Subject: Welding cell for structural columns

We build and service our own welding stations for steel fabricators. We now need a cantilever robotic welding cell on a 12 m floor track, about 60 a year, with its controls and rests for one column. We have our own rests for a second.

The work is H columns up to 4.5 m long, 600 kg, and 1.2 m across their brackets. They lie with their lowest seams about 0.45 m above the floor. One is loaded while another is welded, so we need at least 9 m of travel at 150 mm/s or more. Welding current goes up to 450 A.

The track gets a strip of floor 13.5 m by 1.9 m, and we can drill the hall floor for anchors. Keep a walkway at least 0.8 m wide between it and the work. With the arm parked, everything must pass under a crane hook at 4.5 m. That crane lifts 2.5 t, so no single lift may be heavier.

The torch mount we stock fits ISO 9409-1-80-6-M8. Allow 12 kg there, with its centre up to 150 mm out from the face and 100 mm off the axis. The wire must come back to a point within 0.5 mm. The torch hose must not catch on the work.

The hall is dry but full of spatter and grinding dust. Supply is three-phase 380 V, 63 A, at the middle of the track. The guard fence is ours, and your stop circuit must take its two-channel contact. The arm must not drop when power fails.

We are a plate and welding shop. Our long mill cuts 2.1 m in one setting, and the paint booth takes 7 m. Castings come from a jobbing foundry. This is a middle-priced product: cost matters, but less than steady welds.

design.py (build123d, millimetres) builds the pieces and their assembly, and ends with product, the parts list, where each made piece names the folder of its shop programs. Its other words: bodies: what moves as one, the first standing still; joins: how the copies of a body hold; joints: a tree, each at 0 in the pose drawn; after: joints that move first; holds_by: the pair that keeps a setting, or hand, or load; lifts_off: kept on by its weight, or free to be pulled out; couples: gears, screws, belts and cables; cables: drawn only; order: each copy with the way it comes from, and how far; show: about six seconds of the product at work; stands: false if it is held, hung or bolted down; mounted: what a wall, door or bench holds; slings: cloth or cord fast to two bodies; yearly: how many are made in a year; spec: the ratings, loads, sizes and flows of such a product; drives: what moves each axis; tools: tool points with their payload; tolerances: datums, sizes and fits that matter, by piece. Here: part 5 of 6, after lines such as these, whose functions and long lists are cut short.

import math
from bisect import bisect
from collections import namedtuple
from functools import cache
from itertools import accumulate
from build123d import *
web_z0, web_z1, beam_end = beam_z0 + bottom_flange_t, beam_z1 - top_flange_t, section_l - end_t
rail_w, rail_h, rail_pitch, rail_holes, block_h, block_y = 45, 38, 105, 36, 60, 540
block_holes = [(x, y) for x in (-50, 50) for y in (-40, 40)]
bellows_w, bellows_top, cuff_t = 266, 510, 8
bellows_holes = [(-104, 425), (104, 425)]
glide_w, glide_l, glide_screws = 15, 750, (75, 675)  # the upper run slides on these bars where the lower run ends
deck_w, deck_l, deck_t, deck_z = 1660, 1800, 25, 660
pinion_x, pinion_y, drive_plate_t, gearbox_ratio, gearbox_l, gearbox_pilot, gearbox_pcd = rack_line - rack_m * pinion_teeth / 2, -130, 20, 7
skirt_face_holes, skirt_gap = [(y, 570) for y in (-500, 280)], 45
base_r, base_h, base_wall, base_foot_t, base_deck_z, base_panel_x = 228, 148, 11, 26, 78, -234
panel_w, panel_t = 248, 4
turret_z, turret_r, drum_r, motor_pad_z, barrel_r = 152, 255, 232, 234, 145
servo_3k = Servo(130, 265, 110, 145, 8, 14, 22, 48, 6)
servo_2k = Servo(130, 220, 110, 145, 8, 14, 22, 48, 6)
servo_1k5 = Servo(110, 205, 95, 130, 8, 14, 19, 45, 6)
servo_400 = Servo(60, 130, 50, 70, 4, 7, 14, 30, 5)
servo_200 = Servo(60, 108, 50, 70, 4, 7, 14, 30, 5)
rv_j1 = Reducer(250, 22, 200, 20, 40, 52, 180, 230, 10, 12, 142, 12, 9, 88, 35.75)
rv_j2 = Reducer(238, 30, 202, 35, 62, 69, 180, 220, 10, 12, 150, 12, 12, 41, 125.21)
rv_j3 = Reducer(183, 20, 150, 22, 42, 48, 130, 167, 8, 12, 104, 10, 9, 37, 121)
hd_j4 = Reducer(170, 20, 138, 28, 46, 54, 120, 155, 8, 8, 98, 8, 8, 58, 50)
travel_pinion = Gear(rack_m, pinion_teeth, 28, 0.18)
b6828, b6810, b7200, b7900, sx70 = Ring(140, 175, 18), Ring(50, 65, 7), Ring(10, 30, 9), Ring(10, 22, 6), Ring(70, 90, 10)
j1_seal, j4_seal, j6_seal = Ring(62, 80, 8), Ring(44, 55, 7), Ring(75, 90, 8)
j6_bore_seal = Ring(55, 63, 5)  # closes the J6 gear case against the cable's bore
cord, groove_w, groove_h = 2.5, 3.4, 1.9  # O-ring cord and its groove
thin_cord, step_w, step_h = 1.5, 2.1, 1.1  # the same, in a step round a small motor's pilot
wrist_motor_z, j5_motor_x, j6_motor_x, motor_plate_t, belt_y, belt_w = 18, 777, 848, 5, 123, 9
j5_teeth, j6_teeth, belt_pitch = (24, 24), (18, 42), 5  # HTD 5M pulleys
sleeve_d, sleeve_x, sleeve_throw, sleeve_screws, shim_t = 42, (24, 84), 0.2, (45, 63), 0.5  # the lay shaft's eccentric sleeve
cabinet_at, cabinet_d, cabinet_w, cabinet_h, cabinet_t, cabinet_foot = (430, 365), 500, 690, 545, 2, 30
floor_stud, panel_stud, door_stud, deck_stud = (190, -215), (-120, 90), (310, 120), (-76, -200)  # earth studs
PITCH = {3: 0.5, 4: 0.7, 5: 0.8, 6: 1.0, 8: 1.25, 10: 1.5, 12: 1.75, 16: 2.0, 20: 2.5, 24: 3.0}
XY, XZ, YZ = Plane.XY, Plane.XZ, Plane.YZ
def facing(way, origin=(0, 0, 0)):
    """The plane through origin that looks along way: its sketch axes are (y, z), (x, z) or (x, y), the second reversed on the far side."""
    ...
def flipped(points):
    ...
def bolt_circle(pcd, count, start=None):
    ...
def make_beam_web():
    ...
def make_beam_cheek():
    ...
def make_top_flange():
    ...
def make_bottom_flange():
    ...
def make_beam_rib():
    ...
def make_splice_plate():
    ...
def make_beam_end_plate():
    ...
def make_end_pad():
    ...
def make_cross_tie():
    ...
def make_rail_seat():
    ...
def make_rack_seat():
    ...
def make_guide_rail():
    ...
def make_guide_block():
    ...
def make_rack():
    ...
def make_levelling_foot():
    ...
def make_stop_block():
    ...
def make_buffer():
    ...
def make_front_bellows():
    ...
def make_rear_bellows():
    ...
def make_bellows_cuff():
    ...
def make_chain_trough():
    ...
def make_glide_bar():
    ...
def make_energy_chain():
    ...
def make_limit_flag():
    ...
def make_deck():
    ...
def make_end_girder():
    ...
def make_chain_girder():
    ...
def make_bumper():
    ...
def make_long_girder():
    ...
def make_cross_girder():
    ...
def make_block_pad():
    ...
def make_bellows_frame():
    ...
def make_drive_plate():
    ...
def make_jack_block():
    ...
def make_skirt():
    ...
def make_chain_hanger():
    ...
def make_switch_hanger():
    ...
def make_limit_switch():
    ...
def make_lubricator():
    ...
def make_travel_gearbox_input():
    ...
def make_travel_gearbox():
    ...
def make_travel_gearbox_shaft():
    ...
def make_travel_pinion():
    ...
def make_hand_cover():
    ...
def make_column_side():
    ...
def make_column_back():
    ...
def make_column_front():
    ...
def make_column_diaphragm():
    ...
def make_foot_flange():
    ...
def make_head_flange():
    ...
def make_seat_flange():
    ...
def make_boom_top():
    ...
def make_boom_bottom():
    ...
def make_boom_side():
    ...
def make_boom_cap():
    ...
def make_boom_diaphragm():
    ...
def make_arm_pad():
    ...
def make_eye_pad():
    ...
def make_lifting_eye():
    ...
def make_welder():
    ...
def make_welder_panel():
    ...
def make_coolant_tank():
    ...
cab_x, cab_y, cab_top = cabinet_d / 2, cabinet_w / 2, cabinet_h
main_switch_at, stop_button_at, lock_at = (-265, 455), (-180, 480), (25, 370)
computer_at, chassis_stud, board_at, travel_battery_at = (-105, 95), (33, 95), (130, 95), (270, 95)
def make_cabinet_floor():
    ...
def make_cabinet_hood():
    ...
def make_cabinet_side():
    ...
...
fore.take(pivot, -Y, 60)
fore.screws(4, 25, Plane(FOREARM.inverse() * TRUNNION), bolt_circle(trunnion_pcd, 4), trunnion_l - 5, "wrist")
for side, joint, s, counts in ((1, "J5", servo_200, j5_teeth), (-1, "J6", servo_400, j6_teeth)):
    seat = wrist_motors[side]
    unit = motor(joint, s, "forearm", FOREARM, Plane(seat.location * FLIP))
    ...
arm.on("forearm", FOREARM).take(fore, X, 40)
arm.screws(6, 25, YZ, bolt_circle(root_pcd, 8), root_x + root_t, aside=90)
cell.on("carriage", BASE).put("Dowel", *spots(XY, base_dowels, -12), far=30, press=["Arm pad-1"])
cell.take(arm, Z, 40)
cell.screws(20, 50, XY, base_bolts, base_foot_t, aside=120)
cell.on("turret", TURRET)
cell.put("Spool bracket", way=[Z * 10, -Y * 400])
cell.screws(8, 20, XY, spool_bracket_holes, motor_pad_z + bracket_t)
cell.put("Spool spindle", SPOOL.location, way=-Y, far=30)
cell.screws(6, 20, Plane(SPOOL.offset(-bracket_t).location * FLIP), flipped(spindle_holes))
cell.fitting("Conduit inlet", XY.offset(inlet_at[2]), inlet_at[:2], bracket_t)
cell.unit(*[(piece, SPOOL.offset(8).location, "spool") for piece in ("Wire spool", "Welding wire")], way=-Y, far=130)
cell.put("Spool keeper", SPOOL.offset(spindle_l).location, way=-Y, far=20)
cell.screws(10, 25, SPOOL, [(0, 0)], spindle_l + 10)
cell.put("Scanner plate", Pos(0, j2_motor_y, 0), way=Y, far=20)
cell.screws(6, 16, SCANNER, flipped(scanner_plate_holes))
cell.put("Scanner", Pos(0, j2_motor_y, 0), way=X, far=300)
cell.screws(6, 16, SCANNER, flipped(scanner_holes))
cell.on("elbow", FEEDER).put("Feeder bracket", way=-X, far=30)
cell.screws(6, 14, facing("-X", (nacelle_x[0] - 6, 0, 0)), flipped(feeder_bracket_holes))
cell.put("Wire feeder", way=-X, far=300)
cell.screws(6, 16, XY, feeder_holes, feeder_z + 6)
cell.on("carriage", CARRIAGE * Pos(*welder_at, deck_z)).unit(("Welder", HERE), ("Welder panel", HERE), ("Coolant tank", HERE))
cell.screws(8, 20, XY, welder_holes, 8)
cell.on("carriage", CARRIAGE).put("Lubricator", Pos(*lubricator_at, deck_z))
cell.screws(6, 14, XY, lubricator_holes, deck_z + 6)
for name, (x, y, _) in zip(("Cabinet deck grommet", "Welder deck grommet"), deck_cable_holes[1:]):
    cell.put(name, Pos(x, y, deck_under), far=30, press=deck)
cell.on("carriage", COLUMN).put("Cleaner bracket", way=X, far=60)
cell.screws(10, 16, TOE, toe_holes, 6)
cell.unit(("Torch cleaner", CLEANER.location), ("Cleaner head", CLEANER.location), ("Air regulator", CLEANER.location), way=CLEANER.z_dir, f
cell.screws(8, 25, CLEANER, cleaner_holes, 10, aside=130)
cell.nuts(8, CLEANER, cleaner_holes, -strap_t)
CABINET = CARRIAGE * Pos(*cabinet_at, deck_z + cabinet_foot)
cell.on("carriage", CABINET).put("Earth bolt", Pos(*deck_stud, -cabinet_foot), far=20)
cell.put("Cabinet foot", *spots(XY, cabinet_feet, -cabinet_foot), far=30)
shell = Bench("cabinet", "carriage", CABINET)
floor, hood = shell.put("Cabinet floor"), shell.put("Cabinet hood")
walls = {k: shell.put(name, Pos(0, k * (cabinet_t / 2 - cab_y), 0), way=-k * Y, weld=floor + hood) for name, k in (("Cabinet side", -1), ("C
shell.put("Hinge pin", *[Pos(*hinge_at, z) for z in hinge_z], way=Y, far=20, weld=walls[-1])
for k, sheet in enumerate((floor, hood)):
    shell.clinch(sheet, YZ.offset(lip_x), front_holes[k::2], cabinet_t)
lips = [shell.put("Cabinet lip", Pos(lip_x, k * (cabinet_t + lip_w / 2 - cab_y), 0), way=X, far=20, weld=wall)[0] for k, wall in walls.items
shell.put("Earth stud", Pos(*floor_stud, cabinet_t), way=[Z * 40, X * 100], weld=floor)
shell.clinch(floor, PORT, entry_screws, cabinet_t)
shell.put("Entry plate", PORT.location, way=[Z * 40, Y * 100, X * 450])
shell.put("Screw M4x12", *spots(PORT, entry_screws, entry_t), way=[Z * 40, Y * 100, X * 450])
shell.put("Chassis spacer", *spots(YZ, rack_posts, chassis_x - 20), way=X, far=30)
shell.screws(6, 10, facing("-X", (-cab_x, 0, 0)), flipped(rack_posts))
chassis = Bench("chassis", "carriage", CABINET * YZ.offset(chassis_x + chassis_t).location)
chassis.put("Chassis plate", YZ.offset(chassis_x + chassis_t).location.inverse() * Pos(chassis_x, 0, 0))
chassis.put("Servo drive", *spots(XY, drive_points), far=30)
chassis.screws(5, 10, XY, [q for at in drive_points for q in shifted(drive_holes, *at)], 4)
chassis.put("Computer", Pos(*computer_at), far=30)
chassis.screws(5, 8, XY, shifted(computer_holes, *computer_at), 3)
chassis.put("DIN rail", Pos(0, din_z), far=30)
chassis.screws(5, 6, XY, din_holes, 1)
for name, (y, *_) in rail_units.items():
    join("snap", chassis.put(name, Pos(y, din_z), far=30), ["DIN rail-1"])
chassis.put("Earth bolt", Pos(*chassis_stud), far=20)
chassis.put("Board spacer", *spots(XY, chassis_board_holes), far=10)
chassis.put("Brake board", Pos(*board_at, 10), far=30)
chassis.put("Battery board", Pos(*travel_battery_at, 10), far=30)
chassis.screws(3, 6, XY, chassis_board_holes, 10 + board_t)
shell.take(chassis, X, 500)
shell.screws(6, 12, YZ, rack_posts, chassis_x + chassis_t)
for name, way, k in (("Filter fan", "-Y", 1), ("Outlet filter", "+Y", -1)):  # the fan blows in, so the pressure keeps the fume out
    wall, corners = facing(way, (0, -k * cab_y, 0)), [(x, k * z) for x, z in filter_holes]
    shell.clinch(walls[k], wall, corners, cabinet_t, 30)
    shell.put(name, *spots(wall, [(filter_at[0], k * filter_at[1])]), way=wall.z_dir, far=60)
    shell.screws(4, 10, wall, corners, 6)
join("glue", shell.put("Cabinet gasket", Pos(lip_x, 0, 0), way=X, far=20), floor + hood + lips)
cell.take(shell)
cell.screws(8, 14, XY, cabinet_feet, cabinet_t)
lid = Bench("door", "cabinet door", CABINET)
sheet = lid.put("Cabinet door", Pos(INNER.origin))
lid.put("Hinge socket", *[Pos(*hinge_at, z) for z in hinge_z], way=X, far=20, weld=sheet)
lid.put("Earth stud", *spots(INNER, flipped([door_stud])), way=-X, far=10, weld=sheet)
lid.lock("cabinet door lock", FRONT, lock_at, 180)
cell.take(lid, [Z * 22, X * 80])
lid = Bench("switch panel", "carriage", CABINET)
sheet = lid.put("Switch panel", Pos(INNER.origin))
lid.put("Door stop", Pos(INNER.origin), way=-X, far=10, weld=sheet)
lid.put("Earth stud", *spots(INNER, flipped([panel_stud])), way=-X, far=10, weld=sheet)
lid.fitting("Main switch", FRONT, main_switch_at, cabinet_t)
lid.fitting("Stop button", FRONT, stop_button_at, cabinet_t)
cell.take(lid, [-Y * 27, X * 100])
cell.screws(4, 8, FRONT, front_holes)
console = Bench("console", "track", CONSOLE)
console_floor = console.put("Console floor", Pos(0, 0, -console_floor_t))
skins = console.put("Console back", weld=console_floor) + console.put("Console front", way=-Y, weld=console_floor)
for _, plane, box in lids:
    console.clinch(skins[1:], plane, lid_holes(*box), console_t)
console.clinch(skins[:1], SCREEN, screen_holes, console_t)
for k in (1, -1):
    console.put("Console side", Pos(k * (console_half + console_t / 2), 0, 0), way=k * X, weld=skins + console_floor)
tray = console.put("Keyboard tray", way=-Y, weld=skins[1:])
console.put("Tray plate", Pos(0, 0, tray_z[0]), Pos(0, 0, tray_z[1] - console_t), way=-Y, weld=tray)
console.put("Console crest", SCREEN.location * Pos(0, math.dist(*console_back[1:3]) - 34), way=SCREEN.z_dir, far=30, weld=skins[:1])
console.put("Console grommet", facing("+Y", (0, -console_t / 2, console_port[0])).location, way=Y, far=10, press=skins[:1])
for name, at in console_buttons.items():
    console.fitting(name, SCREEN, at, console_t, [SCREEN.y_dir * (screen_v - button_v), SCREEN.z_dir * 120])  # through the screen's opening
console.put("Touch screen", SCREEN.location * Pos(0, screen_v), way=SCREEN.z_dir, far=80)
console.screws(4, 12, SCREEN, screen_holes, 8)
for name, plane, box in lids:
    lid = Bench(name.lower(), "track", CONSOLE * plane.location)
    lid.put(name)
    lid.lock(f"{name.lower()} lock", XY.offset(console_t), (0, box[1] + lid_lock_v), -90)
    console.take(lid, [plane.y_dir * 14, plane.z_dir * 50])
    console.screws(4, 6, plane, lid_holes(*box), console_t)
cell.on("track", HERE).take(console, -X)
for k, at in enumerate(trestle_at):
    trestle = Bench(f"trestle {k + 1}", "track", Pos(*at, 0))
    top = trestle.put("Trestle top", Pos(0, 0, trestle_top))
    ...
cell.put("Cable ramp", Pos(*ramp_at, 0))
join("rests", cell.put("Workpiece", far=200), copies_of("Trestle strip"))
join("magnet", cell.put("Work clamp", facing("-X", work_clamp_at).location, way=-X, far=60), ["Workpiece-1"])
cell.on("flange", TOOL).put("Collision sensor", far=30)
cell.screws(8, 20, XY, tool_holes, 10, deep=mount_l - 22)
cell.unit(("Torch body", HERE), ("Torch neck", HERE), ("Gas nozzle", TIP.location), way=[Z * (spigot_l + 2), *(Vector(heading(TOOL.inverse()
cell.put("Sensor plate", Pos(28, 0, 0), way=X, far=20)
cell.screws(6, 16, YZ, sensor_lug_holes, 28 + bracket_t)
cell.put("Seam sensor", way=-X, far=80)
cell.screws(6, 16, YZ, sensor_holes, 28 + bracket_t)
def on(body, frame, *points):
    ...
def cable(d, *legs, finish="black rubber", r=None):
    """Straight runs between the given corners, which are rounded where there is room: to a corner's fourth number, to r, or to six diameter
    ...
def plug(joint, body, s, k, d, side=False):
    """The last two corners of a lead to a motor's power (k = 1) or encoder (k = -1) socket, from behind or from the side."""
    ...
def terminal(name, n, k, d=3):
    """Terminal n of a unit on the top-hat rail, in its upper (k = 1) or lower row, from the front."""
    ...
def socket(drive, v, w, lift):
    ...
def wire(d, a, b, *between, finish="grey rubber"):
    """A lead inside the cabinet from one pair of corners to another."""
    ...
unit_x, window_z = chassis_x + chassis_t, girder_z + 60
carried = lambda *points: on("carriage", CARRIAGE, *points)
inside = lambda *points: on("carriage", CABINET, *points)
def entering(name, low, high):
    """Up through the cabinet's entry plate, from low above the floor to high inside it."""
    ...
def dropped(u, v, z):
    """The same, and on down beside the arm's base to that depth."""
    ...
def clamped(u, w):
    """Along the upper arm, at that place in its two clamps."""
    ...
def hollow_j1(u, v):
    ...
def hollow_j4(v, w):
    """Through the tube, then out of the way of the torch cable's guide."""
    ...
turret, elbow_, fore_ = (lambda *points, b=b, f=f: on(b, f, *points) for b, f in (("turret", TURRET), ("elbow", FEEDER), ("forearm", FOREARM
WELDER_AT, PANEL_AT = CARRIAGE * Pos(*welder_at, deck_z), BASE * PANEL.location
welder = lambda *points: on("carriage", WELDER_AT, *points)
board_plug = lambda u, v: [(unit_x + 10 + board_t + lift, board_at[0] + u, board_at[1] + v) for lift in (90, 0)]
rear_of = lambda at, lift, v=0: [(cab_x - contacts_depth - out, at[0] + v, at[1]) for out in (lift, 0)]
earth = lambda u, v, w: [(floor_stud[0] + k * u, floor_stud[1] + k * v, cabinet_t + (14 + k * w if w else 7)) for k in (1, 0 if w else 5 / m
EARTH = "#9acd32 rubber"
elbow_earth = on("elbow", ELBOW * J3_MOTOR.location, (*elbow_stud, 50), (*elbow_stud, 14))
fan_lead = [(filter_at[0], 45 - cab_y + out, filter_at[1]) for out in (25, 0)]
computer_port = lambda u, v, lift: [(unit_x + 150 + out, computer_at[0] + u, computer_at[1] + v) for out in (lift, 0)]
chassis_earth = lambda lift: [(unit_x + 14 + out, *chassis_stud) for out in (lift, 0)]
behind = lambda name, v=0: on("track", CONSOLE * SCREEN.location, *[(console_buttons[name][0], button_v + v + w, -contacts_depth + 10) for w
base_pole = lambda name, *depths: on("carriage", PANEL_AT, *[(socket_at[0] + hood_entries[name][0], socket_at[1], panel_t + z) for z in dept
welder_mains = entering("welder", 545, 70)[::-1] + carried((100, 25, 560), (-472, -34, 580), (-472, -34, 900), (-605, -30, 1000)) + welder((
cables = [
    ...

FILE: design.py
    cable(10, air_tee[1:], carried((-70, -150, 550), (-52, -380, window_z)), dropped(-2, 19, 30), on("carriage", BASE, (-380, 215, 30)), on("carriage", PANEL_AT, (*air_port, 146), (*air_port, -50)), hollow_j1(13, -11),
          turret((-30, -112, 272), (-80, -150, 262), (-50, -260, 262), (10, -285, 370), (60, -285, 560)), clamped(2, 17), on("upper arm", UPPER, (700, 30, 160)), elbow_((-290, -150, -140), (-400, -110, -50), (-340, -40, 60), (-295, -40, 60)), r=90),  # air line
    cable(6, on("carriage", BASE, (*j1_vent[0], base_deck_z - 18), (*j1_vent[0], 26), (-120, 50, 26)), on("carriage", PANEL_AT, (*vent_port, -65), (*vent_port, panel_t - 20)), finish="clear"),  # vent of the J1 case
    cable(4, base_pole("power"), on("carriage", BASE, (-110, 5, 22), (*base_stud, 30), (*base_stud, base_deck_z - 14)), finish=EARTH),
    cable(4, on("carriage", BASE, (*base_stud, base_deck_z - 14), (*base_stud, 44)), hollow_j1(-13, -19)[1:], turret((-48, -70, 262), (-80, -80, 262), (*turret_stud, 270), (*turret_stud, motor_pad_z + 14)), finish=EARTH, r=16),
    cable(4, turret((*turret_stud, motor_pad_z + 14), (*turret_stud, 290), (-110, -170, 300), (-60, -262, 300), (40, -292, 385), (85, -292, 560)), clamped(16, 16), on("upper arm", UPPER, (640, -44, 140), (800, -54, 140)),
          elbow_((-60, -300, -80), (-40, -150, -60), (-10, -62, -75), (-10, 110, -75), (-90, 120, -110)), elbow_earth, finish=EARTH),
    cable(4, elbow_earth[::-1], elbow_((-80, 110, -90), (-25, 40, -30), (-20, 30, 0)), hollow_j4(15.5, 0), fore_((680, 10, 10), (730, -30, wrist_motor_z)), plug("J5", "forearm", servo_200, 0, 4), finish=EARTH),
    cable(4, plug("J5", "forearm", servo_200, 0, 4)[::-1], fore_((812.5, -45, wrist_motor_z), (812.5, 50, wrist_motor_z)), plug("J6", "forearm", servo_400, 0, 4), finish=EARTH),
    # sensors
    cable(9, base_pole("sensors"), hollow_j1(14, 17), sensor_tee := turret((-30, 30, 300))),
    cable(8, sensor_tee, turret((-55, -100, 302), (-100, -140, 320), (-70, -245, 325), (70, -280, 385), (110, -280, 560)), clamped(-2, -20), on("upper arm", UPPER, (640, -62, 125), (800, -72, 125)), elbow_((-60, -280, -70), (-30, -230, -60)), r=90),
    cable(18, elbow_((-30, -230, -60), (-10, -190, -30), (30, -125, 100), (150, -90, 112), (260, -70, 80)), fore_((340, -54, 58), (520, -50, 50), (660, -90, 72), (850, -120, 84), (1000, -130, 90), (1090, -130, 165)),
          on("flange", TOOL, (70, 127, 149), (70, 105, 290), (60, 20, 270), (60, -40, 200)), r=120),
    cable(7, on("flange", TOOL, (60, -40, 200), (60, -75, 115), (0, -70, 115), (0, -70, 162)), finish="grey rubber"),
    cable(5, on("flange", TOOL, (0, -115, 162), (0, -115, 110), (-20, -125, 20), (-20, -80, 10), (-20, -56, 30)), finish="grey rubber"),
    cable(7, sensor_tee, turret((-52, 130, 340), (-40, 130, 560), (0, 45, 700), (50, 45, 700))),
    *[cable(4, on("carriage", PANEL_AT, (battery_at[0] + 8 * k, battery_at[1] + 12, -10 - board_t), (battery_at[0] + 8 * k, battery_at[1] + 12, -40 - 6 * k)), base_pole("signal", -43 - 6 * k, -12), finish=colour) for k, colour in enumerate(("red rubber", "black rubber"))],
    # cabinet
    wire(10, rear_of(main_switch_at, 90, 14), terminal("Breaker", 1, 1, 20)),
    wire(14, rear_of(main_switch_at, 110, -8), terminal("Welder breaker", 2, 1, 22)),
    wire(6, rear_of(main_switch_at, 60, -4), earth(0, 0, 90), finish=EARTH),
    wire(4, earth(-30, 30, 0), [(cab_x - cabinet_t - 14 - out, *panel_stud) for out in (50, 0)], finish=EARTH),
    cable(4, inside(*earth(-20, 30, 0)[::-1], (180, 200, 10), (170, 320, 60)), on("cabinet door", CABINET, *[(cab_x - cabinet_t - 14 - out, *door_stud) for out in (60, 0)]), finish=EARTH),
    cable(5, inside(*earth(-60, 0, 0)[::-1], (60, -240, 36)), entering("earth", deck_z + 7, 36)[::-1], inside((deck_stud[0], deck_stud[1] - 5, 7 - cabinet_foot)), finish=EARTH, r=20),
    wire(6, earth(0, 0, 50), chassis_earth(200), finish=EARTH),
    wire(5, chassis_earth(300), socket(0, -18, 62, 110), (110, -100, 250), finish=EARTH),
    wire(4, chassis_earth(180), terminal("Power supply", 2, -1), finish=EARTH),
    cable(6, inside(*chassis_earth(240)[::-1], (20, -280, 110)), welder_mains, finish=EARTH, r=80),  # the earth core of the welder's mains cable
    wire(14, terminal("Welder breaker", 1, -1, 18), terminal("Welder contactor", 1, 1, 14)),
    wire(8, terminal("Breaker", 1, -1, 8), terminal("Contactor", 1, -1, 6)),
    wire(5, terminal("Breaker", 3, -1, 12), terminal("Power supply", 0, -1, 6)),
    wire(8, terminal("Contactor", 1, 1, 16), socket(0, -18, 55, 60)),
    *[wire(d, socket(k, v, w, 45), socket(k + 1, v, w + 8, 45)) for k in range(6) for d, v, w in ((8, -18, 48), (5, 18, 34), (4, -18, -4))],  # from drive to drive: mains and earth, bus and 24 V, safe torque off
    *[wire(8, socket(k, -18, -55, 55 + 10 * k), socket(1, -18, -55, 55 + 10 * k)) for k in range(2, 7)],
    *[wire(5, socket(k, 18, -58, 55 + 10 * k), socket(1, 18, -58, 55 + 10 * k)) for k in range(2, 7)],
    wire(5, computer_port(-70, 25, 140), socket(0, 18, 40, 80)),
    wire(5, computer_port(70, 25, 40), terminal("IO module", 2, -1)),
    wire(4, computer_port(-55, -25, 60), terminal("IO module", 3, -1, 9)),  # the collision sensor's cores
    wire(4, terminal("Power supply", 1, -1), computer_port(42, -15, 30)),
    wire(4, terminal("Power supply", 4, -1, 7), computer_port(-80, -25, 50)),  # the console's 24 V
    wire(4, terminal("Power supply", 1, 1), terminal("Safety relay", 0, 1)),
    wire(4, terminal("Power supply", 3, 1, 5), terminal("IO module", 0, 1, 10)),
    wire(4, terminal("Power supply", 4, 1, 8), terminal("Brake release unit", 0, 1, 14)),
    wire(4, terminal("Power supply", 0, 1, 20), socket(0, 18, 50, 95)),
    wire(4, terminal("Safety relay", 1, 1, 6), terminal("Contactor", 3, 1, 9)),
    wire(4, terminal("Safety relay", 3, 1, 11), terminal("Welder contactor", 3, 1, 11)),
    wire(4, terminal("Safety relay", 4, 1, 22), socket(0, -18, -4, 85)),
    wire(4, terminal("Safety relay", 4, -1), terminal("IO module", 0, -1, 8)),  # the welder's enable, on in its control cable
    wire(4, terminal("Safety relay", 4, -1, 10), computer_port(-55, -25, 85)),  # the interlock of scanner and seam sensor, on in the sensor cable
    wire(5, rear_of(stop_button_at, 40), terminal("Safety relay", 2, 1, 20)),
    wire(4, terminal("Safety relay", 2, -1), board_plug(-70, 0)),
    wire(4, terminal("Brake release unit", 0, -1, 7), board_plug(-70, 0)),
    wire(6, terminal("Brake release unit", 2, -1, 7), board_plug(20, -36)),
    wire(7, terminal("IO module", 5, -1, 6), board_plug(0, -36)),
    wire(8, board_plug(0, 36), socket(1, -18, -35, 40), (20, 100, 200)),
    wire(4, [(unit_x + 10 + board_t + lift, travel_battery_at[0] + 4, travel_battery_at[1] - 12) for lift in (330, 0)], socket(0, 18, -58, 135)),
    wire(5, terminal("Power supply", 2, 1, 25), fan_lead),
]

if __name__ == "__main__":
    assembly = Compound(children=[
        *[at * make_bottom_flange() for at in places["Bottom flange"]],  # Bottom flange
        *[at * make_beam_web() for at in places["Beam web"]],  # Beam web
        *[at * make_top_flange() for at in places["Top flange"]],  # Top flange
        *[at * make_splice_plate() for at in places["Splice plate"]],  # Splice plate
        *[at * make_beam_rib() for at in places["Beam rib"]],  # Beam rib
        *[at * make_beam_cheek() for at in places["Beam cheek"]],  # Beam cheek
        *[at * make_beam_end_plate() for at in places["Beam end plate"]],  # Beam end plate
        *[at * make_rail_seat() for at in places["Rail seat"]],  # Rail seat
        *[at * make_stop_block() for at in places["Stop block"]],  # Stop block
        *[at * make_rack_seat() for at in places["Rack seat"]],  # Rack seat
        *[at * make_cross_tie() for at in places["Cross tie"]],  # Cross tie
        *[at * make_limit_flag() for at in places["Limit flag"]],  # Limit flag
        *[at * make_chain_trough() for at in places["Chain trough"]],  # Chain trough
        *[at * make_grommet(*grommets["Trough grommet"]) for at in places["Trough grommet"]],  # Trough grommet
        *[at * make_glide_bar() for at in places["Glide bar"]],  # Glide bar
        *[at * make_levelling_foot() for at in places["Levelling foot"]],  # Levelling foot
        *[at * make_guide_rail() for at in places["Guide rail"]],  # Guide rail
        *[at * make_rack() for at in places["Rack"]],  # Rack
        *[at * make_guide_block() for at in places["Guide block"]],  # Guide block
        *[at * make_buffer() for at in places["Buffer"]],  # Buffer
        *[at * make_end_pad() for at in places["End pad"]],  # End pad
        *[at * make_rear_bellows() for at in places["Rear bellows"]],  # Rear bellows
        *[at * make_bellows_cuff() for at in places["Bellows cuff"]],  # Bellows cuff
        *[at * make_front_bellows() for at in places["Front bellows"]],  # Front bellows
        *[at * make_energy_chain() for at in places["Energy chain"]],  # Energy chain
        *[at * make_deck() for at in places["Deck"]],  # Deck
        *[at * make_long_girder() for at in places["Long girder"]],  # Long girder
        *[at * make_cross_girder() for at in places["Cross girder"]],  # Cross girder
        *[at * make_end_girder() for at in places["End girder"]],  # End girder
        *[at * make_chain_girder() for at in places["Chain girder"]],  # Chain girder
        *[at * make_drive_plate() for at in places["Drive plate"]],  # Drive plate
        *[at * make_jack_block() for at in places["Jack block"]],  # Jack block
        *[at * make_block_pad() for at in places["Block pad"]],  # Block pad
        *[at * make_bellows_frame() for at in places["Bellows frame"]],  # Bellows frame
        *[at * make_chain_hanger() for at in places["Chain hanger"]],  # Chain hanger
        *[at * make_switch_hanger() for at in places["Switch hanger"]],  # Switch hanger
        *[at * make_limit_switch() for at in places["Limit switch"]],  # Limit switch
        *[at * make_switch_nut() for at in places["Switch nut"]],  # Switch nut
        *[at * make_travel_gearbox() for at in places["Travel gearbox"]],  # Travel gearbox
        *[at * make_travel_gearbox_shaft() for at in places["Travel gearbox shaft"]],  # Travel gearbox shaft
        *[at * make_travel_gearbox_input() for at in places["Travel gearbox input"]],  # Travel gearbox input
        *[at * make_travel_pinion() for at in places["Travel pinion"]],  # Travel pinion
        *[at * make_motor(servo_2k) for at in places["Travel motor"]],  # Travel motor
        *[at * make_rotor(servo_2k) for at in places["Travel motor rotor"]],  # Travel motor rotor
        *[at * make_bumper() for at in places["Bumper"]],  # Bumper
        *[at * make_skirt() for at in places["Skirt"]],  # Skirt
        *[at * make_skirt_spacer() for at in places["Skirt spacer"]],  # Skirt spacer
        *[at * make_column_side() for at in places["Column side"]],  # Column side
        *[at * make_column_back() for at in places["Column back"]],  # Column back
        *[at * make_column_diaphragm() for at in places["Column diaphragm"]],  # Column diaphragm
        *[at * make_column_front() for at in places["Column front"]],  # Column front
        *[at * make_foot_flange() for at in places["Foot flange"]],  # Foot flange
        *[at * make_head_flange() for at in places["Head flange"]],  # Head flange
        *[at * make_hand_cover() for at in places["Hand cover"]],  # Hand cover
        *[at * make_boom_bottom() for at in places["Boom bottom"]],  # Boom bottom
        *[at * make_arm_pad() for at in places["Arm pad"]],  # Arm pad
        *[at * make_boom_side() for at in places["Boom side"]],  # Boom side
        *[at * make_boom_diaphragm() for at in places["Boom diaphragm"]],  # Boom diaphragm
        *[at * make_boom_cap() for at in places["Boom cap"]],  # Boom cap
        *[at * make_boom_top() for at in places["Boom top"]],  # Boom top
        *[at * make_seat_flange() for at in places["Seat flange"]],  # Seat flange
        *[at * make_eye_pad() for at in places["Eye pad"]],  # Eye pad
        *[at * make_lifting_eye() for at in places["Lifting eye"]],  # Lifting eye
        *[at * make_grommet(*grommets["Boom grommet"]) for at in places["Boom grommet"]],  # Boom grommet
        *[at * make_turret() for at in places["Turret"]],  # Turret
        *[at * make_stop_pin() for at in places["Stop pin"]],  # Stop pin
        *[at * make_lip_seal(j1_seal) for at in places["J1 seal"]],  # J1 seal
        *[at * make_reducer_case(rv_j1) for at in places["J1 reducer case"]],  # J1 reducer case
        *[at * make_reducer_output(rv_j1) for at in places["J1 reducer output"]],  # J1 reducer output
        *[at * make_input_sleeve(*j1_input) for at in places["J1 reducer input"]],  # J1 reducer input
        *[at * make_o_ring(rv_j1.pilot - groove_h) for at in places["J1 pilot O-ring"]],  # J1 pilot O-ring
        *[at * make_o_ring(face_ring_d(rv_j1)) for at in places["J1 face O-ring"]],  # J1 face O-ring
        *[at * make_j1_wheel() for at in places["J1 wheel"]],  # J1 wheel
        *[at * make_dowel(10, 24) for at in places["Dowel"]],  # Dowel
        *[at * make_dowel(4, 12) for at in places["Pin"]],  # Pin
        *[at * make_base() for at in places["Base"]],  # Base
        *[at * make_o_ring(j1_tube_ring_d) for at in places["O-ring 67x2.5"]],  # O-ring 67x2.5
        *[at * make_j1_cable_tube() for at in places["J1 cable tube"]],  # J1 cable tube
        *[at * make_earth_bolt() for at in places["Earth bolt"]],  # Earth bolt
        *[at * make_connector_panel() for at in places["Connector panel"]],  # Connector panel
        *[at * make_base_socket() for at in places["Base socket"]],  # Base socket
        *[at * make_base_plug() for at in places["Base plug"]],  # Base plug
        *[at * make_vent_fitting() for at in places["Vent fitting"]],  # Vent fitting
        *[at * make_breather() for at in places["Breather"]],  # Breather
        *[at * make_panel_nut() for at in places["Panel nut"]],  # Panel nut
        *[at * make_grommet(*grommets["Hose grommet"]) for at in places["Hose grommet"]],  # Hose grommet
        *[at * make_board_spacer() for at in places["Board spacer"]],  # Board spacer
        *[at * make_battery_board() for at in places["Battery board"]],  # Battery board
        *[at * make_motor(servo_2k) for at in places["J1 motor"]],  # J1 motor
        *[at * make_rotor(servo_2k) for at in places["J1 motor rotor"]],  # J1 motor rotor
        *[at * make_j1_pinion() for at in places["J1 pinion"]],  # J1 pinion
        *[at * make_o_ring(o_ring_d(servo_3k)) for at in places["O-ring 116x2.5"]],  # O-ring 116x2.5
        *[at * make_grease_plug() for at in places["Grease plug"]],  # Grease plug
        *[at * make_reducer_case(rv_j2) for at in places["J2 reducer case"]],  # J2 reducer case
        *[at * make_reducer_output(rv_j2) for at in places["J2 reducer output"]],  # J2 reducer output
        *[at * make_o_ring(rv_j2.pilot - groove_h) for at in places["J2 pilot O-ring"]],  # J2 pilot O-ring
        *[at * make_o_ring(face_ring_d(rv_j2)) for at in places["J2 face O-ring"]],  # J2 face O-ring
        *[at * make_motor(servo_3k) for at in places["J2 motor"]],  # J2 motor
        *[at * make_rotor(servo_3k) for at in places["J2 motor rotor"]],  # J2 motor rotor
        *[at * make_input_gear(*j2_input) for at in places["J2 input gear"]],  # J2 input gear
        *[at * make_upper_arm() for at in places["Upper arm"]],  # Upper arm
        *[at * make_elbow_housing() for at in places["Elbow housing"]],  # Elbow housing
        *[at * make_reducer_case(rv_j3) for at in places["J3 reducer case"]],  # J3 reducer case
        *[at * make_reducer_output(rv_j3) for at in places["J3 reducer output"]],  # J3 reducer output
        *[at * make_o_ring(rv_j3.pilot - groove_h) for at in places["J3 pilot O-ring"]],  # J3 pilot O-ring
        *[at * make_o_ring(face_ring_d(rv_j3)) for at in places["J3 face O-ring"]],  # J3 face O-ring
        *[at * make_motor(servo_1k5) for at in places["J3 motor"]],  # J3 motor
        *[at * make_rotor(servo_1k5) for at in places["J3 motor rotor"]],  # J3 motor rotor
        *[at * make_input_gear(*j3_input) for at in places["J3 input gear"]],  # J3 input gear
        *[at * make_o_ring(o_ring_d(servo_1k5)) for at in places["O-ring 101x2.5"]],  # O-ring 101x2.5
        *[at * make_reducer_case(hd_j4) for at in places["J4 reducer case"]],  # J4 reducer case
        *[at * make_reducer_output(hd_j4) for at in places["J4 reducer output"]],  # J4 reducer output
        *[at * make_input_sleeve(*j4_input) for at in places["J4 reducer input"]],  # J4 reducer input
        *[at * make_o_ring(hd_j4.pilot - groove_h) for at in places["J4 pilot O-ring"]],  # J4 pilot O-ring
        *[at * make_o_ring(face_ring_d(hd_j4)) for at in places["J4 face O-ring"]],  # J4 face O-ring
        *[at * make_j4_wheel() for at in places["J4 wheel"]],  # J4 wheel
        *[at * make_motor(servo_400) for at in places["J4 motor"]],  # J4 motor
        *[at * make_rotor(servo_400) for at in places["J4 motor rotor"]],  # J4 motor rotor
        *[at * make_j4_pinion() for at in places["J4 pinion"]],  # J4 pinion
        *[at * make_o_ring(servo_400.pilot + thin_cord, thin_cord) for at in places["O-ring 50x1.5"]],  # O-ring 50x1.5
        *[at * make_j4_shaft() for at in places["J4 shaft"]],  # J4 shaft
        *[at * make_ring(b6828, False) for at in places["Bearing 6828 inner ring"]],  # Bearing 6828 inner ring
        *[at * make_ring(b6828, True) for at in places["Bearing 6828 outer ring"]],  # Bearing 6828 outer ring
        *[at * make_j4_cable_tube() for at in places["J4 cable tube"]],  # J4 cable tube
        *[at * make_lip_seal(j4_seal) for at in places["J4 seal"]],  # J4 seal
        *[at * make_shoulder_cap() for at in places["Shoulder cap"]],  # Shoulder cap
        *[at * make_elbow_cap() for at in places["Elbow cap"]],  # Elbow cap
        *[at * make_hose_clamp() for at in places["Hose clamp"]],  # Hose clamp
        *[at * make_wrist() for at in places["Wrist"]],  # Wrist
        *[at * make_j6_lay_shaft() for at in places["J6 lay shaft"]],  # J6 lay shaft
        *[at * make_ring(b7200, False) for at in places["Bearing 7200 inner ring"]],  # Bearing 7200 inner ring
        *[at * make_ring(b7200, True) for at in places["Bearing 7200 outer ring"]],  # Bearing 7200 outer ring
        *[at * make_lay_shaft_sleeve() for at in places["Lay shaft sleeve"]],  # Lay shaft sleeve
        *[at * make_shim(b7200.outer, sleeve_d) for at in places["Sleeve shim"]],  # Sleeve shim
        *[at * make_lay_shaft_spacer() for at in places["Lay shaft spacer"]],  # Lay shaft spacer
        *[at * make_bevel_wheel() for at in places["Bevel wheel"]],  # Bevel wheel
        *[at * make_wrist_plug() for at in places["Wrist plug"]],  # Wrist plug
        *[at * make_lip_seal(j6_bore_seal) for at in places["J6 bore seal"]],  # J6 bore seal
        *[at * make_j6_output_shaft() for at in places["J6 output shaft"]],  # J6 output shaft
        *[at * make_bearing_carrier() for at in places["Bearing carrier"]],  # Bearing carrier
        *[at * make_ring(sx70, False) for at in places["Bearing SX70 inner ring"]],  # Bearing SX70 inner ring
        *[at * make_ring(sx70, True) for at in places["Bearing SX70 outer ring"]],  # Bearing SX70 outer ring
        *[at * make_seal_sleeve() for at in places["Seal sleeve"]],  # Seal sleeve
        *[at * make_wrist_nose() for at in places["Wrist nose"]],  # Wrist nose
        *[at * make_lip_seal(j6_seal) for at in places["J6 seal"]],  # J6 seal
        *[at * make_tool_flange() for at in places["Tool flange"]],  # Tool flange
        *[at * make_forearm() for at in places["Forearm"]],  # Forearm
        *[at * make_grommet(*grommets["Forearm grommet"]) for at in places["Forearm grommet"]],  # Forearm grommet
        *[at * make_j5_reducer_case() for at in places["J5 reducer case"]],  # J5 reducer case
        *[at * make_j5_reducer_output() for at in places["J5 reducer output"]],  # J5 reducer output
        *[at * make_j5_reducer_input() for at in places["J5 reducer input"]],  # J5 reducer input
        *[at * make_bevel_pinion() for at in places["Bevel pinion"]],  # Bevel pinion
        *[at * make_shim(b7900.bore, 14) for at in places["Pinion shim"]],  # Pinion shim
        *[at * make_ring(b7900, False) for at in places["Bearing 7900 inner ring"]],  # Bearing 7900 inner ring
        *[at * make_ring(b7900, True) for at in places["Bearing 7900 outer ring"]],  # Bearing 7900 outer ring
        *[at * make_input_shaft_spacer() for at in places["Input shaft spacer"]],  # Input shaft spacer
        *[at * make_trunnion() for at in places["Trunnion"]],  # Trunnion
        *[at * make_ring(b6810, False) for at in places["Bearing 6810 inner ring"]],  # Bearing 6810 inner ring
        *[at * make_ring(b6810, True) for at in places["Bearing 6810 outer ring"]],  # Bearing 6810 outer ring
        *[at * make_motor(servo_200) for at in places["J5 motor"]],  # J5 motor
        *[at * make_rotor(servo_200) for at in places["J5 motor rotor"]],  # J5 motor rotor
        *[at * make_motor_plate() for at in places["Motor plate"]],  # Motor plate
        *[at * make_pulley(24) for at in places["Pulley 24"]],  # Pulley 24
        *[at * make_belt(j5_teeth, belt_span[1]) for at in places["J5 belt"]],  # J5 belt
        *[at * make_cover_gasket() for at in places["Cover gasket"]],  # Cover gasket
        *[at * make_belt_cover() for at in places["Belt cover"]],  # Belt cover
        *[at * make_motor(servo_400) for at in places["J6 motor"]],  # J6 motor
        *[at * make_rotor(servo_400) for at in places["J6 motor rotor"]],  # J6 motor rotor
        *[at * make_pulley(18) for at in places["Pulley 18"]],  # Pulley 18
        *[at * make_pulley(42) for at in places["Pulley 42"]],  # Pulley 42
        *[at * make_key() for at in places["Key"]],  # Key
        *[at * make_belt(j6_teeth, belt_span[-1]) for at in places["J6 belt"]],  # J6 belt
        *[at * make_spool_bracket() for at in places["Spool bracket"]],  # Spool bracket
        *[at * make_spool_spindle() for at in places["Spool spindle"]],  # Spool spindle
        *[at * make_conduit_inlet() for at in places["Conduit inlet"]],  # Conduit inlet
        *[at * make_wire_spool() for at in places["Wire spool"]],  # Wire spool
        *[at * make_welding_wire() for at in places["Welding wire"]],  # Welding wire
        *[at * make_spool_keeper() for at in places["Spool keeper"]],  # Spool keeper

        *[at * make_scanner_plate() for at in places["Scanner plate"]],  # Scanner plate
        *[at * make_scanner() for at in places["Scanner"]],  # Scanner
        *[at * make_feeder_bracket() for at in places["Feeder bracket"]],  # Feeder bracket
        *[at * make_wire_feeder() for at in places["Wire feeder"]],  # Wire feeder
        *[at * make_welder() for at in places["Welder"]],  # Welder
        *[at * make_welder_panel() for at in places["Welder panel"]],  # Welder panel
        *[at * make_coolant_tank() for at in places["Coolant tank"]],  # Coolant tank
        *[at * make_lubricator() for at in places["Lubricator"]],  # Lubricator
        *[at * make_grommet(*grommets["Cabinet deck grommet"]) for at in places["Cabinet deck grommet"]],  # Cabinet deck grommet
        *[at * make_grommet(*grommets["Welder deck grommet"]) for at in places["Welder deck grommet"]],  # Welder deck grommet
        *[at * make_cleaner_bracket() for at in places["Cleaner bracket"]],  # Cleaner bracket
        *[at * make_torch_cleaner() for at in places["Torch cleaner"]],  # Torch cleaner
        *[at * make_cleaner_head() for at in places["Cleaner head"]],  # Cleaner head
        *[at * make_air_regulator() for at in places["Air regulator"]],  # Air regulator
        *[at * make_cabinet_foot() for at in places["Cabinet foot"]],  # Cabinet foot
        *[at * make_cabinet_floor() for at in places["Cabinet floor"]],  # Cabinet floor
        *[at * make_cabinet_hood() for at in places["Cabinet hood"]],  # Cabinet hood
        *[at * make_cabinet_side() for at in places["Cabinet side"]],  # Cabinet side
        *[at * make_cabinet_side() for at in places["Cabinet fan side"]],  # Cabinet fan side
        *[at * make_cabinet_lip() for at in places["Cabinet lip"]],  # Cabinet lip
        *[at * make_cabinet_gasket() for at in places["Cabinet gasket"]],  # Cabinet gasket
        *[at * make_entry_plate() for at in places["Entry plate"]],  # Entry plate
        *[at * make_hinge_pin() for at in places["Hinge pin"]],  # Hinge pin
        *[at * make_clinch_nut() for at in places["Clinch nut"]],  # Clinch nut
        *[at * make_earth_stud() for at in places["Earth stud"]],  # Earth stud
        *[at * make_chassis_spacer() for at in places["Chassis spacer"]],  # Chassis spacer
        *[at * make_chassis_plate() for at in places["Chassis plate"]],  # Chassis plate
        *[at * make_servo_drive() for at in places["Servo drive"]],  # Servo drive
        *[at * make_computer() for at in places["Computer"]],  # Computer
        *[at * make_din_rail() for at in places["DIN rail"]],  # DIN rail
        *[at * make_rail_unit("Welder breaker") for at in places["Welder breaker"]],  # Welder breaker
        *[at * make_rail_unit("Welder contactor") for at in places["Welder contactor"]],  # Welder contactor
        *[at * make_rail_unit("Breaker") for at in places["Breaker"]],  # Breaker
        *[at * make_rail_unit("Contactor") for at in places["Contactor"]],  # Contactor
        *[at * make_rail_unit("Power supply") for at in places["Power supply"]],  # Power supply
        *[at * make_rail_unit("Safety relay") for at in places["Safety relay"]],  # Safety relay
        *[at * make_rail_unit("IO module") for at in places["IO module"]],  # IO module
        *[at * make_rail_unit("Brake release unit") for at in places["Brake release unit"]],  # Brake release unit
        *[at * make_brake_board() for at in places["Brake board"]],  # Brake board
        *[at * make_filter(45) for at in places["Filter fan"]],  # Filter fan
        *[at * make_filter(15) for at in places["Outlet filter"]],  # Outlet filter
        *[at * make_cabinet_door() for at in places["Cabinet door"]],  # Cabinet door
        *[at * make_hinge_socket() for at in places["Hinge socket"]],  # Hinge socket
        *[at * make_cam_lock() for at in places["Cam lock"]],  # Cam lock
        *[at * make_lock_spindle() for at in places["Lock spindle"]],  # Lock spindle
        *[at * make_lock_cam() for at in places["Lock cam"]],  # Lock cam
        *[at * make_switch_panel() for at in places["Switch panel"]],  # Switch panel
        *[at * make_door_stop() for at in places["Door stop"]],  # Door stop
        *[at * make_main_switch() for at in places["Main switch"]],  # Main switch
        *[at * make_main_switch_contacts() for at in places["Main switch contacts"]],  # Main switch contacts
        *[at * make_stop_button() for at in places["Stop button"]],  # Stop button
        *[at * make_stop_button_contacts() for at in places["Stop button contacts"]],  # Stop button contacts
        *[at * make_override_button() for at in places["Override button"]],  # Override button
        *[at * make_stop_button_contacts() for at in places["Override button contacts"]],  # Override button contacts
        *[at * make_console_floor() for at in places["Console floor"]],  # Console floor
        *[at * make_console_back() for at in places["Console back"]],  # Console back
        *[at * make_console_front() for at in places["Console front"]],  # Console front
        *[at * make_console_side() for at in places["Console side"]],  # Console side
        *[at * make_keyboard_tray() for at in places["Keyboard tray"]],  # Keyboard tray
        *[at * make_tray_plate() for at in places["Tray plate"]],  # Tray plate
        *[at * make_console_crest() for at in places["Console crest"]],  # Console crest
        *[at * make_grommet(*grommets["Console grommet"]) for at in places["Console grommet"]],  # Console grommet
        *[at * make_touch_screen() for at in places["Touch screen"]],  # Touch screen
        *[at * make_console_hatch() for at in places["Console hatch"]],  # Console hatch
        *[at * make_console_door() for at in places["Console door"]],  # Console door
        *[at * make_trestle_top() for at in places["Trestle top"]],  # Trestle top
        *[at * make_trestle_side() for at in places["Trestle side"]],  # Trestle side
        *[at * make_trestle_end() for at in places["Trestle end"]],  # Trestle end
        *[at * make_trestle_foot() for at in places["Trestle foot"]],  # Trestle foot
        *[at * make_trestle_strip() for at in places["Trestle strip"]],  # Trestle strip
        *[at * make_trestle_stop() for at in places["Trestle stop"]],  # Trestle stop
        *[at * make_cable_ramp() for at in places["Cable ramp"]],  # Cable ramp
        *[at * make_workpiece() for at in places["Workpiece"]],  # Workpiece
        *[at * make_work_clamp() for at in places["Work clamp"]],  # Work clamp
        *[at * make_collision_sensor() for at in places["Collision sensor"]],  # Collision sensor
        *[at * make_torch_body() for at in places["Torch body"]],  # Torch body
        *[at * make_torch_neck() for at in places["Torch neck"]],  # Torch neck
        *[at * make_gas_nozzle() for at in places["Gas nozzle"]],  # Gas nozzle
        *[at * make_sensor_plate() for at in places["Sensor plate"]],  # Sensor plate
        *[at * make_seam_sensor() for at in places["Seam sensor"]],  # Seam sensor
        *[at * make_nut(6) for at in places["Nut M6"]],  # Nut M6
        *[at * make_nut(8) for at in places["Nut M8"]],  # Nut M8
        *[at * make_nut(10) for at in places["Nut M10"]],  # Nut M10
        *[at * make_nut(16) for at in places["Nut M16"]],  # Nut M16
        *[at * make_nut(20) for at in places["Nut M20"]],  # Nut M20
        *[at * make_screw(3, 6) for at in places["Screw M3x6"]],  # Screw M3x6
        *[at * make_screw(3, 12) for at in places["Screw M3x12"]],  # Screw M3x12
        *[at * make_screw(4, 6) for at in places["Screw M4x6"]],  # Screw M4x6
        *[at * make_screw(4, 8) for at in places["Screw M4x8"]],  # Screw M4x8
        *[at * make_screw(4, 10) for at in places["Screw M4x10"]],  # Screw M4x10
        *[at * make_screw(4, 12) for at in places["Screw M4x12"]],  # Screw M4x12
        *[at * make_screw(4, 14) for at in places["Screw M4x14"]],  # Screw M4x14
        *[at * make_screw(4, 25) for at in places["Screw M4x25"]],  # Screw M4x25
        *[at * make_screw(4, 30) for at in places["Screw M4x30"]],  # Screw M4x30
        *[at * make_screw(5, 6) for at in places["Screw M5x6"]],  # Screw M5x6
        *[at * make_screw(5, 8) for at in places["Screw M5x8"]],  # Screw M5x8
        *[at * make_screw(5, 10) for at in places["Screw M5x10"]],  # Screw M5x10
        *[at * make_screw(5, 12) for at in places["Screw M5x12"]],  # Screw M5x12
        *[at * make_screw(5, 14) for at in places["Screw M5x14"]],  # Screw M5x14
        *[at * make_screw(5, 20) for at in places["Screw M5x20"]],  # Screw M5x20
        *[at * make_screw(5, 35) for at in places["Screw M5x35"]],  # Screw M5x35
        *[at * make_screw(6, 10) for at in places["Screw M6x10"]],  # Screw M6x10
        *[at * make_screw(6, 12) for at in places["Screw M6x12"]],  # Screw M6x12
        *[at * make_screw(6, 14) for at in places["Screw M6x14"]],  # Screw M6x14
        *[at * make_screw(6, 16) for at in places["Screw M6x16"]],  # Screw M6x16
        *[at * make_screw(6, 18) for at in places["Screw M6x18"]],  # Screw M6x18
        *[at * make_screw(6, 20) for at in places["Screw M6x20"]],  # Screw M6x20
        *[at * make_screw(6, 25) for at in places["Screw M6x25"]],  # Screw M6x25
        *[at * make_screw(6, 55) for at in places["Screw M6x55"]],  # Screw M6x55
        *[at * make_screw(8, 14) for at in places["Screw M8x14"]],  # Screw M8x14
        *[at * make_screw(8, 20) for at in places["Screw M8x20"]],  # Screw M8x20
        *[at * make_screw(8, 25) for at in places["Screw M8x25"]],  # Screw M8x25
        *[at * make_screw(8, 30) for at in places["Screw M8x30"]],  # Screw M8x30
        *[at * make_screw(8, 35) for at in places["Screw M8x35"]],  # Screw M8x35
        *[at * make_screw(10, 16) for at in places["Screw M10x16"]],  # Screw M10x16
        *[at * make_screw(10, 25) for at in places["Screw M10x25"]],  # Screw M10x25
        *[at * make_screw(10, 35) for at in places["Screw M10x35"]],  # Screw M10x35
        *[at * make_screw(10, 40) for at in places["Screw M10x40"]],  # Screw M10x40
        *[at * make_screw(10, 45) for at in places["Screw M10x45"]],  # Screw M10x45
        *[at * make_screw(10, 50) for at in places["Screw M10x50"]],  # Screw M10x50
        *[at * make_screw(12, 35) for at in places["Screw M12x35"]],  # Screw M12x35
        *[at * make_screw(12, 40) for at in places["Screw M12x40"]],  # Screw M12x40
        *[at * make_screw(12, 50) for at in places["Screw M12x50"]],  # Screw M12x50
        *[at * make_screw(16, 60) for at in places["Screw M16x60"]],  # Screw M16x60
        *[at * make_screw(20, 50) for at in places["Screw M20x50"]],  # Screw M20x50
        *[at * make_screw(20, 60) for at in places["Screw M20x60"]],  # Screw M20x60
        *[at * make_screw(20, 70) for at in places["Screw M20x70"]],  # Screw M20x70
        *[at * make_set_screw(4, 4) for at in places["Set screw M4x4"]],  # Set screw M4x4
        *[at * make_set_screw(4, 6) for at in places["Set screw M4x6"]],  # Set screw M4x6
        *[at * make_set_screw(5, 6) for at in places["Set screw M5x6"]],  # Set screw M5x6
        *[at * make_set_screw(6, 8) for at in places["Set screw M6x8"]],  # Set screw M6x8
        *[at * make_set_screw(6, 30) for at in places["Set screw M6x30"]],  # Set screw M6x30
        *[at * make_set_screw(8, 10) for at in places["Set screw M8x10"]],  # Set screw M8x10
        *[at * make_washer(4) for at in places["Washer M4"]],  # Washer M4
        *[at * make_washer(10) for at in places["Washer M10"]],  # Washer M10
    ])

S355, DC01, IRON, A356, ALU, C45, GEAR = "structural steel S355", "steel DC01", "ductile iron", "aluminium A356", "aluminium 6061-T6", "steel C45", "case-hardening steel 16MnCr5"
GREY, RED, WHITE, PALE, BLACK = "#58585a paint", "#bb1f18 paint", "#e6e4e2 paint", "#c9c9c8 paint", "#1c1c1d paint"
made = {
    (S355, GREY): ["Beam web", "Beam cheek", "Top flange", "Bottom flange", "Beam rib", "Splice plate", "Beam end plate", "Cross tie", "Rail seat", "Rack seat", "Stop block", "Limit flag", "Connector panel"],
    (S355, RED): ["Deck", "End girder", "Chain girder", "Hand cover", "Long girder", "Cross girder", "Block pad", "Bellows frame", "Drive plate", "Jack block", "Chain hanger", "Switch hanger", "Column side", "Column back", "Column front", "Column diaphragm", "Foot flange", "Head flange",
                  "Seat flange", "Boom top", "Boom bottom", "Boom side", "Boom cap", "Boom diaphragm", "Arm pad", "Eye pad", "Trestle side", "Trestle end", "Trestle top", "Trestle foot", "Trestle strip", "Trestle stop"],
    (S355, BLACK): ["Cleaner bracket", "Spool bracket", "Scanner plate", "Feeder bracket"],
    (DC01, GREY): ["Chain trough"],
    (DC01, PALE): ["Skirt", "Cabinet floor", "Cabinet hood", "Cabinet side", "Cabinet lip", "Switch panel", "Door stop", "Cabinet door", "Console side", "Console back", "Console front", "Console hatch", "Console door", "Console floor", "Keyboard tray", "Tray plate", "Console crest"],
    (DC01, BLACK): ["Cabinet fan side"],
    (DC01, "#46393a paint"): ["Shoulder cap", "Elbow cap"],
    (DC01, "zinc steel"): ["Chassis plate", "Motor plate"],
    (IRON, "#6c6e6d paint"): ["Base"],
    (IRON, WHITE): ["Turret", "Upper arm"],
    (A356, WHITE): ["Elbow housing", "Forearm", "Wrist"],
    (ALU, WHITE): ["Belt cover", "Bearing carrier", "Wrist nose", "Wrist plug"],
    (ALU, "black anodised aluminium"): ["Sensor plate", "Spool spindle", "Spool keeper"],
    (C45, "blackened steel"): ["J1 cable tube", "J4 cable tube", "Trunnion", "Lay shaft sleeve", "Lay shaft spacer", "Input shaft spacer", "Tool flange"],
    (C45, WHITE): ["J4 shaft"],
    (GEAR, "steel"): ["J1 wheel", "J1 pinion", "J4 wheel", "J4 pinion", "J6 lay shaft", "J6 output shaft", "Seal sleeve"],
    ("rubber NBR", "black rubber"): ["Cover gasket", "End pad", "Bumper"],
    ("FR4", "green"): ["Brake board", "Battery board"],
}


def thread(m, depth, plane, points=((0, 0),), male=False, pitch=None):
    return [{"male": male, "d": m, "pitch": pitch or PITCH[m], "from": point(at, 0, 0, 0), "to": point(at, 0, 0, -depth)} for at in spots(plane, points)]


def bought(name, finish, material, grams, threads=(), **more):
    return {"bought": name, "finish": finish, "material": material, "grams": grams, **({"threads": threads} if threads else {}), **more}


def servo(piece, rating, grams):
    name = f"AC servo motor 400 V {rating}, IP67, with shaft seal, 24 V brake and absolute encoder"
    return {piece: bought(name, BLACK, "aluminium", round(0.75 * grams)), piece + " rotor": bought(name, "steel", "steel", round(0.25 * grams))}


def gearing_unit(joint, name, r, grams, last, last_grams, threads):
    return {f"{joint} reducer case": bought(name, "blackened steel", "steel", round(0.28 * grams)),
            f"{joint} reducer output": bought(name, "steel", "steel", round(0.72 * grams) - last_grams, thread(r.out_m, 2 * r.out_m, XY.offset(r.out), out_holes(r))),
            f"{joint} {last}": bought(name, "steel", "steel", last_grams, threads),
            **{f"{joint} {ring} O-ring": bought(name, "black rubber", "rubber NBR", 2) for ring in ("pilot", "face")}}


sleeve_threads = lambda r, _, __, ___, back, pcd, m: thread(m, back - r.back - 1, facing("-Z", (0, 0, -back)), bolt_circle(pcd, 6))
over_key = lambda m, r, inner, z: thread(m, r - inner, YZ.offset(r), [(0, z)])
barrel = lambda length=34: thread(22, length, XY, male=True, pitch=1.5)
RACK_SET, WAY_COVER = "hardened rack and pinion set, module 3", "pleated way cover with end frames, 120 folds of 48, 300 to 10560 long"
LOCK, MAIN_SWITCH, STOP_BUTTON = "quarter-turn cam lock M22 with detent", "main switch 400 V 63 A, three-pole, lockable", "emergency stop button 24 V, two channels"
OVERRIDE, CONNECTOR = "push button 24 V, hold to run, two channels", "keyed modular connector size 24 B, 500 V: 3 x 40 A, 20 x 16 A, 17 x 10 A and 50 signal pins"
bearings = {"6828": ("sealed ball bearing 6828-2RS", 860), "6810": ("sealed ball bearing 6810-2RS", 52), "7200": ("angular-contact ball bearing 7200 B, for pairing", 32), "7900": ("sealed angular-contact ball bearing 7900 2RS, for pairing", 10),
            "SX70": ("crossed-roller bearing 70 x 90 x 10, preloaded", 190)}
J5_UNIT, BEVELS, WELDER = "strain wave reducer size 20, 100:1, with input shaft and crossed-roller bearing", "lapped bevel gear set, module 1, 17:34", "pulse MIG welder 380 V 24 kVA 500 A with water cooler"
TORCH, CLEANING, SPOOLED, GEARBOX_UNIT = "water-cooled MIG torch 500 A, neck 415 at 45 deg", "torch cleaning station 24 V 5 W, 580 rpm at 0.6 MPa", "spool D270 with 15 kg of 1.2 welding wire", "planetary gearbox size 140, 70:1"
pieces = {
    **{name: {"folder": name.lower().replace(" fan", "").replace(" ", "_"), "material": material, "finish": finish} for (material, finish), names in made.items() for name in names},
    **{name: {"bought": "ISO4762 " + name.split()[-1], "finish": "blackened steel"} for name in places if name.startswith("Screw")},
    **{name: {"bought": "ISO4026 " + name.split()[-1]} for name in places if name.startswith("Set screw")},
    **{name: {"bought": "ISO4032 " + name.split()[-1], "finish": "blackened steel"} for name in places if name.startswith("Nut")},
    **{name: {"bought": "ISO7089 " + name.split()[-1]} for name in places if name.startswith("Washer")},
    **{name: bought(f"rubber grommet for a {hole} mm hole in {t} mm", "black rubber", "rubber", round(hole * (t + 6) / 120) + 1) for name, (hole, _, t) in grommets.items()},
    **{name: {"bought": "ORING " + name.split()[-1], "material": "rubber NBR"} for name in places if name.startswith("O-ring")},
    **{f"Bearing {size} {ring} ring": bought(name, "steel", "steel", grams // 2) for size, (name, grams) in bearings.items() for ring in ("inner", "outer")},
    **{f"{joint} seal": bought(f"shaft seal {s.bore}x{s.outer}x{s.width} NBR", "black rubber", "rubber NBR", 25) for joint, s in (("J1", j1_seal), ("J4", j4_seal), ("J6", j6_seal))},
    "J6 bore seal": bought("shaft seal {}x{}x{} NBR".format(*j6_bore_seal), "black rubber", "rubber NBR", 6),
    **{f"Pulley {z}": bought(f"timing pulley HTD 5M, {z} teeth", "aluminium", "aluminium", 3 * z, over_key(4, 13, 9.3 if z < 40 else 6.5, 9.5)) for z in {*j5_teeth, *j6_teeth}},
    **servo("Travel motor", "2 kW 6.4 Nm at 3000 rpm", 11000),
    **servo("J1 motor", "2 kW 9.5 Nm at 2000 rpm, top speed 4500", 12500),
    **servo("J2 motor", "3 kW 14.3 Nm at 2000 rpm, top speed 4500", 16500),
    **servo("J3 motor", "1.5 kW 4.8 Nm at 3000 rpm, top speed 5000", 7000),
    **servo("J4 motor", "400 W 1.27 Nm at 3000 rpm, top speed 6500", 1900),
    **servo("J5 motor", "200 W 0.64 Nm at 3000 rpm, top speed 6500", 1400),
    **servo("J6 motor", "400 W 1.27 Nm at 3000 rpm, top speed 6500", 1900),
    **gearing_unit("J1", "hollow cycloidal reducer size 100C with main bearing", rv_j1, 20500, "reducer input", 1500, sleeve_threads(*j1_input)),
    **gearing_unit("J2", "cycloidal reducer size 160N, 125:1, with main bearing", rv_j2, 23000, "input gear", 900, over_key(5, rv_j2.bore / 2 - 0.5, 13.7, 20)),
    **gearing_unit("J3", "cycloidal reducer size 60N, 121:1, with main bearing", rv_j3, 9600, "input gear", 700, over_key(5, rv_j3.bore / 2 - 0.5, 12.2, 20)),

    **gearing_unit("J4", "hollow strain wave reducer size 40, 50:1, with crossed-roller bearing", hd_j4, 7700, "reducer input", 700, sleeve_threads(*j4_input)),
    "J5 reducer case": bought(J5_UNIT, "blackened steel", "steel", 550),
    "J5 reducer output": bought(J5_UNIT, "steel", "steel", 700),
    "J5 reducer input": bought(J5_UNIT, "steel", "steel", 130),
    "Bevel pinion": bought(BEVELS, "steel", "steel", 45),
    "Bevel wheel": bought(BEVELS, "steel", "steel", 35),
    "J5 belt": bought("timing belt HTD 760-5M-9", "black rubber", "rubber", 30),
    "J6 belt": bought("timing belt HTD 650-5M-9", "black rubber", "rubber", 26),
    "Dowel": {"bought": "ISO2338 10x24"},
    "Pin": {"bought": "ISO2338 4x12"},
    "Sleeve shim": bought("shim ring DIN 988 30 x 42, picked from 0.3 to 0.7", "steel", "steel", 3),
    "Pinion shim": bought("shim ring 10 x 14, picked from 0.3 to 0.7", "steel", "steel", 0.3),
    "Stop pin": bought("stop pin M16 with a polyurethane sleeve 36 x 36", "black rubber", "steel", 150, thread(16, 18, XY, male=True)),
    "Vent fitting": bought("push-in fitting M5 for a 6 mm hose", "nickel", "brass", 6, thread(5, 4, XY, male=True)),
    "Breather": bought("bulkhead relief breather M12 x 1, 0.1 bar, for a 6 mm hose", "nickel", "brass", 35, thread(12, 20, XY, male=True, pitch=1)),
    "Glide bar": bought("glide bar for an energy chain, 15 x 50, with two M6 inserts", "black plastic", "HDPE", 530, thread(6, 16, facing("-Z"), flipped([(0, y) for y in glide_screws]))),
    "Skirt spacer": bought("hexagon spacer M6 x 45, male and female", "zinc steel", "steel", 24, thread(6, 10, XY, male=True) + thread(6, 14, XY.offset(skirt_gap))),
    "Entry plate": bought("split cable entry plate for 15 cables, IP54, with strain relief to EN 62444", "black plastic", "PA6", 110),
    "Cabinet gasket": bought("self-adhesive EPDM foam strip 10 x 3", "black rubber", "foam", 12),
    "Key": bought("parallel key DIN 6885 B 3 x 3 x 18", "steel", "steel", 1),
    "Grease plug": {"bought": "ISO4026 M8x10"},
    "Switch nut": {"bought": "ISO4035 M12x1"},
    "Clinch nut": {"bought": "CLINCH M4"},
    "Travel gearbox": bought(GEARBOX_UNIT, BLACK, "steel", 12000, thread(8, 20, XY.offset(gearbox_l), motor_holes(servo_2k))),
    "Travel gearbox shaft": bought(GEARBOX_UNIT, "steel", "steel", 3000),
    "Travel gearbox input": bought(GEARBOX_UNIT, "steel", "steel", 400),
    "Guide rail": bought("linear guide rail size 45, 3780 long", "steel", "hardened steel", 39300),
    "Guide block": bought("linear guide block size 45, flanged, with wipers and oil reservoir", "steel", "hardened steel", 2800, thread(12, 24, XY.offset(block_h), block_holes)),
    "Levelling foot": bought("hollow levelling foot M20, 50 kN, adjustable in height, held down through its middle", BLACK, "steel", 3200, thread(20, 40, XY.offset(web_z0 + 24), male=True)),
    "Buffer": bought("rubber buffer 40 x 40, M10", "black rubber", "rubber", 90, thread(10, 22, XY, male=True)),
    "Front bellows": bought(WAY_COVER, "#232324 plastic", "fabric", 4200),
    "Rear bellows": bought(WAY_COVER, "#232324 plastic", "fabric", 4200),
    "Bellows cuff": bought(WAY_COVER, BLACK, "steel", 750, thread(6, cuff_t, XZ, bellows_holes)),
    "Rack": bought(RACK_SET, "blackened steel", "steel", 11700),
    "Travel pinion": bought(RACK_SET, "steel", "steel", 1100, over_key(8, 30, 20.3, travel_pinion.width + 11)),
    "Energy chain": bought("gliding energy chain 150 x 50, R160, 5700 long, with strain-relief ends", "black plastic", "PA6", 14000),
    "Limit switch": bought("inductive limit switch M12 x 1, 24 V, senses 8 mm", "nickel", "brass", 30, thread(12, 52, XY.offset(20), male=True, pitch=1)),
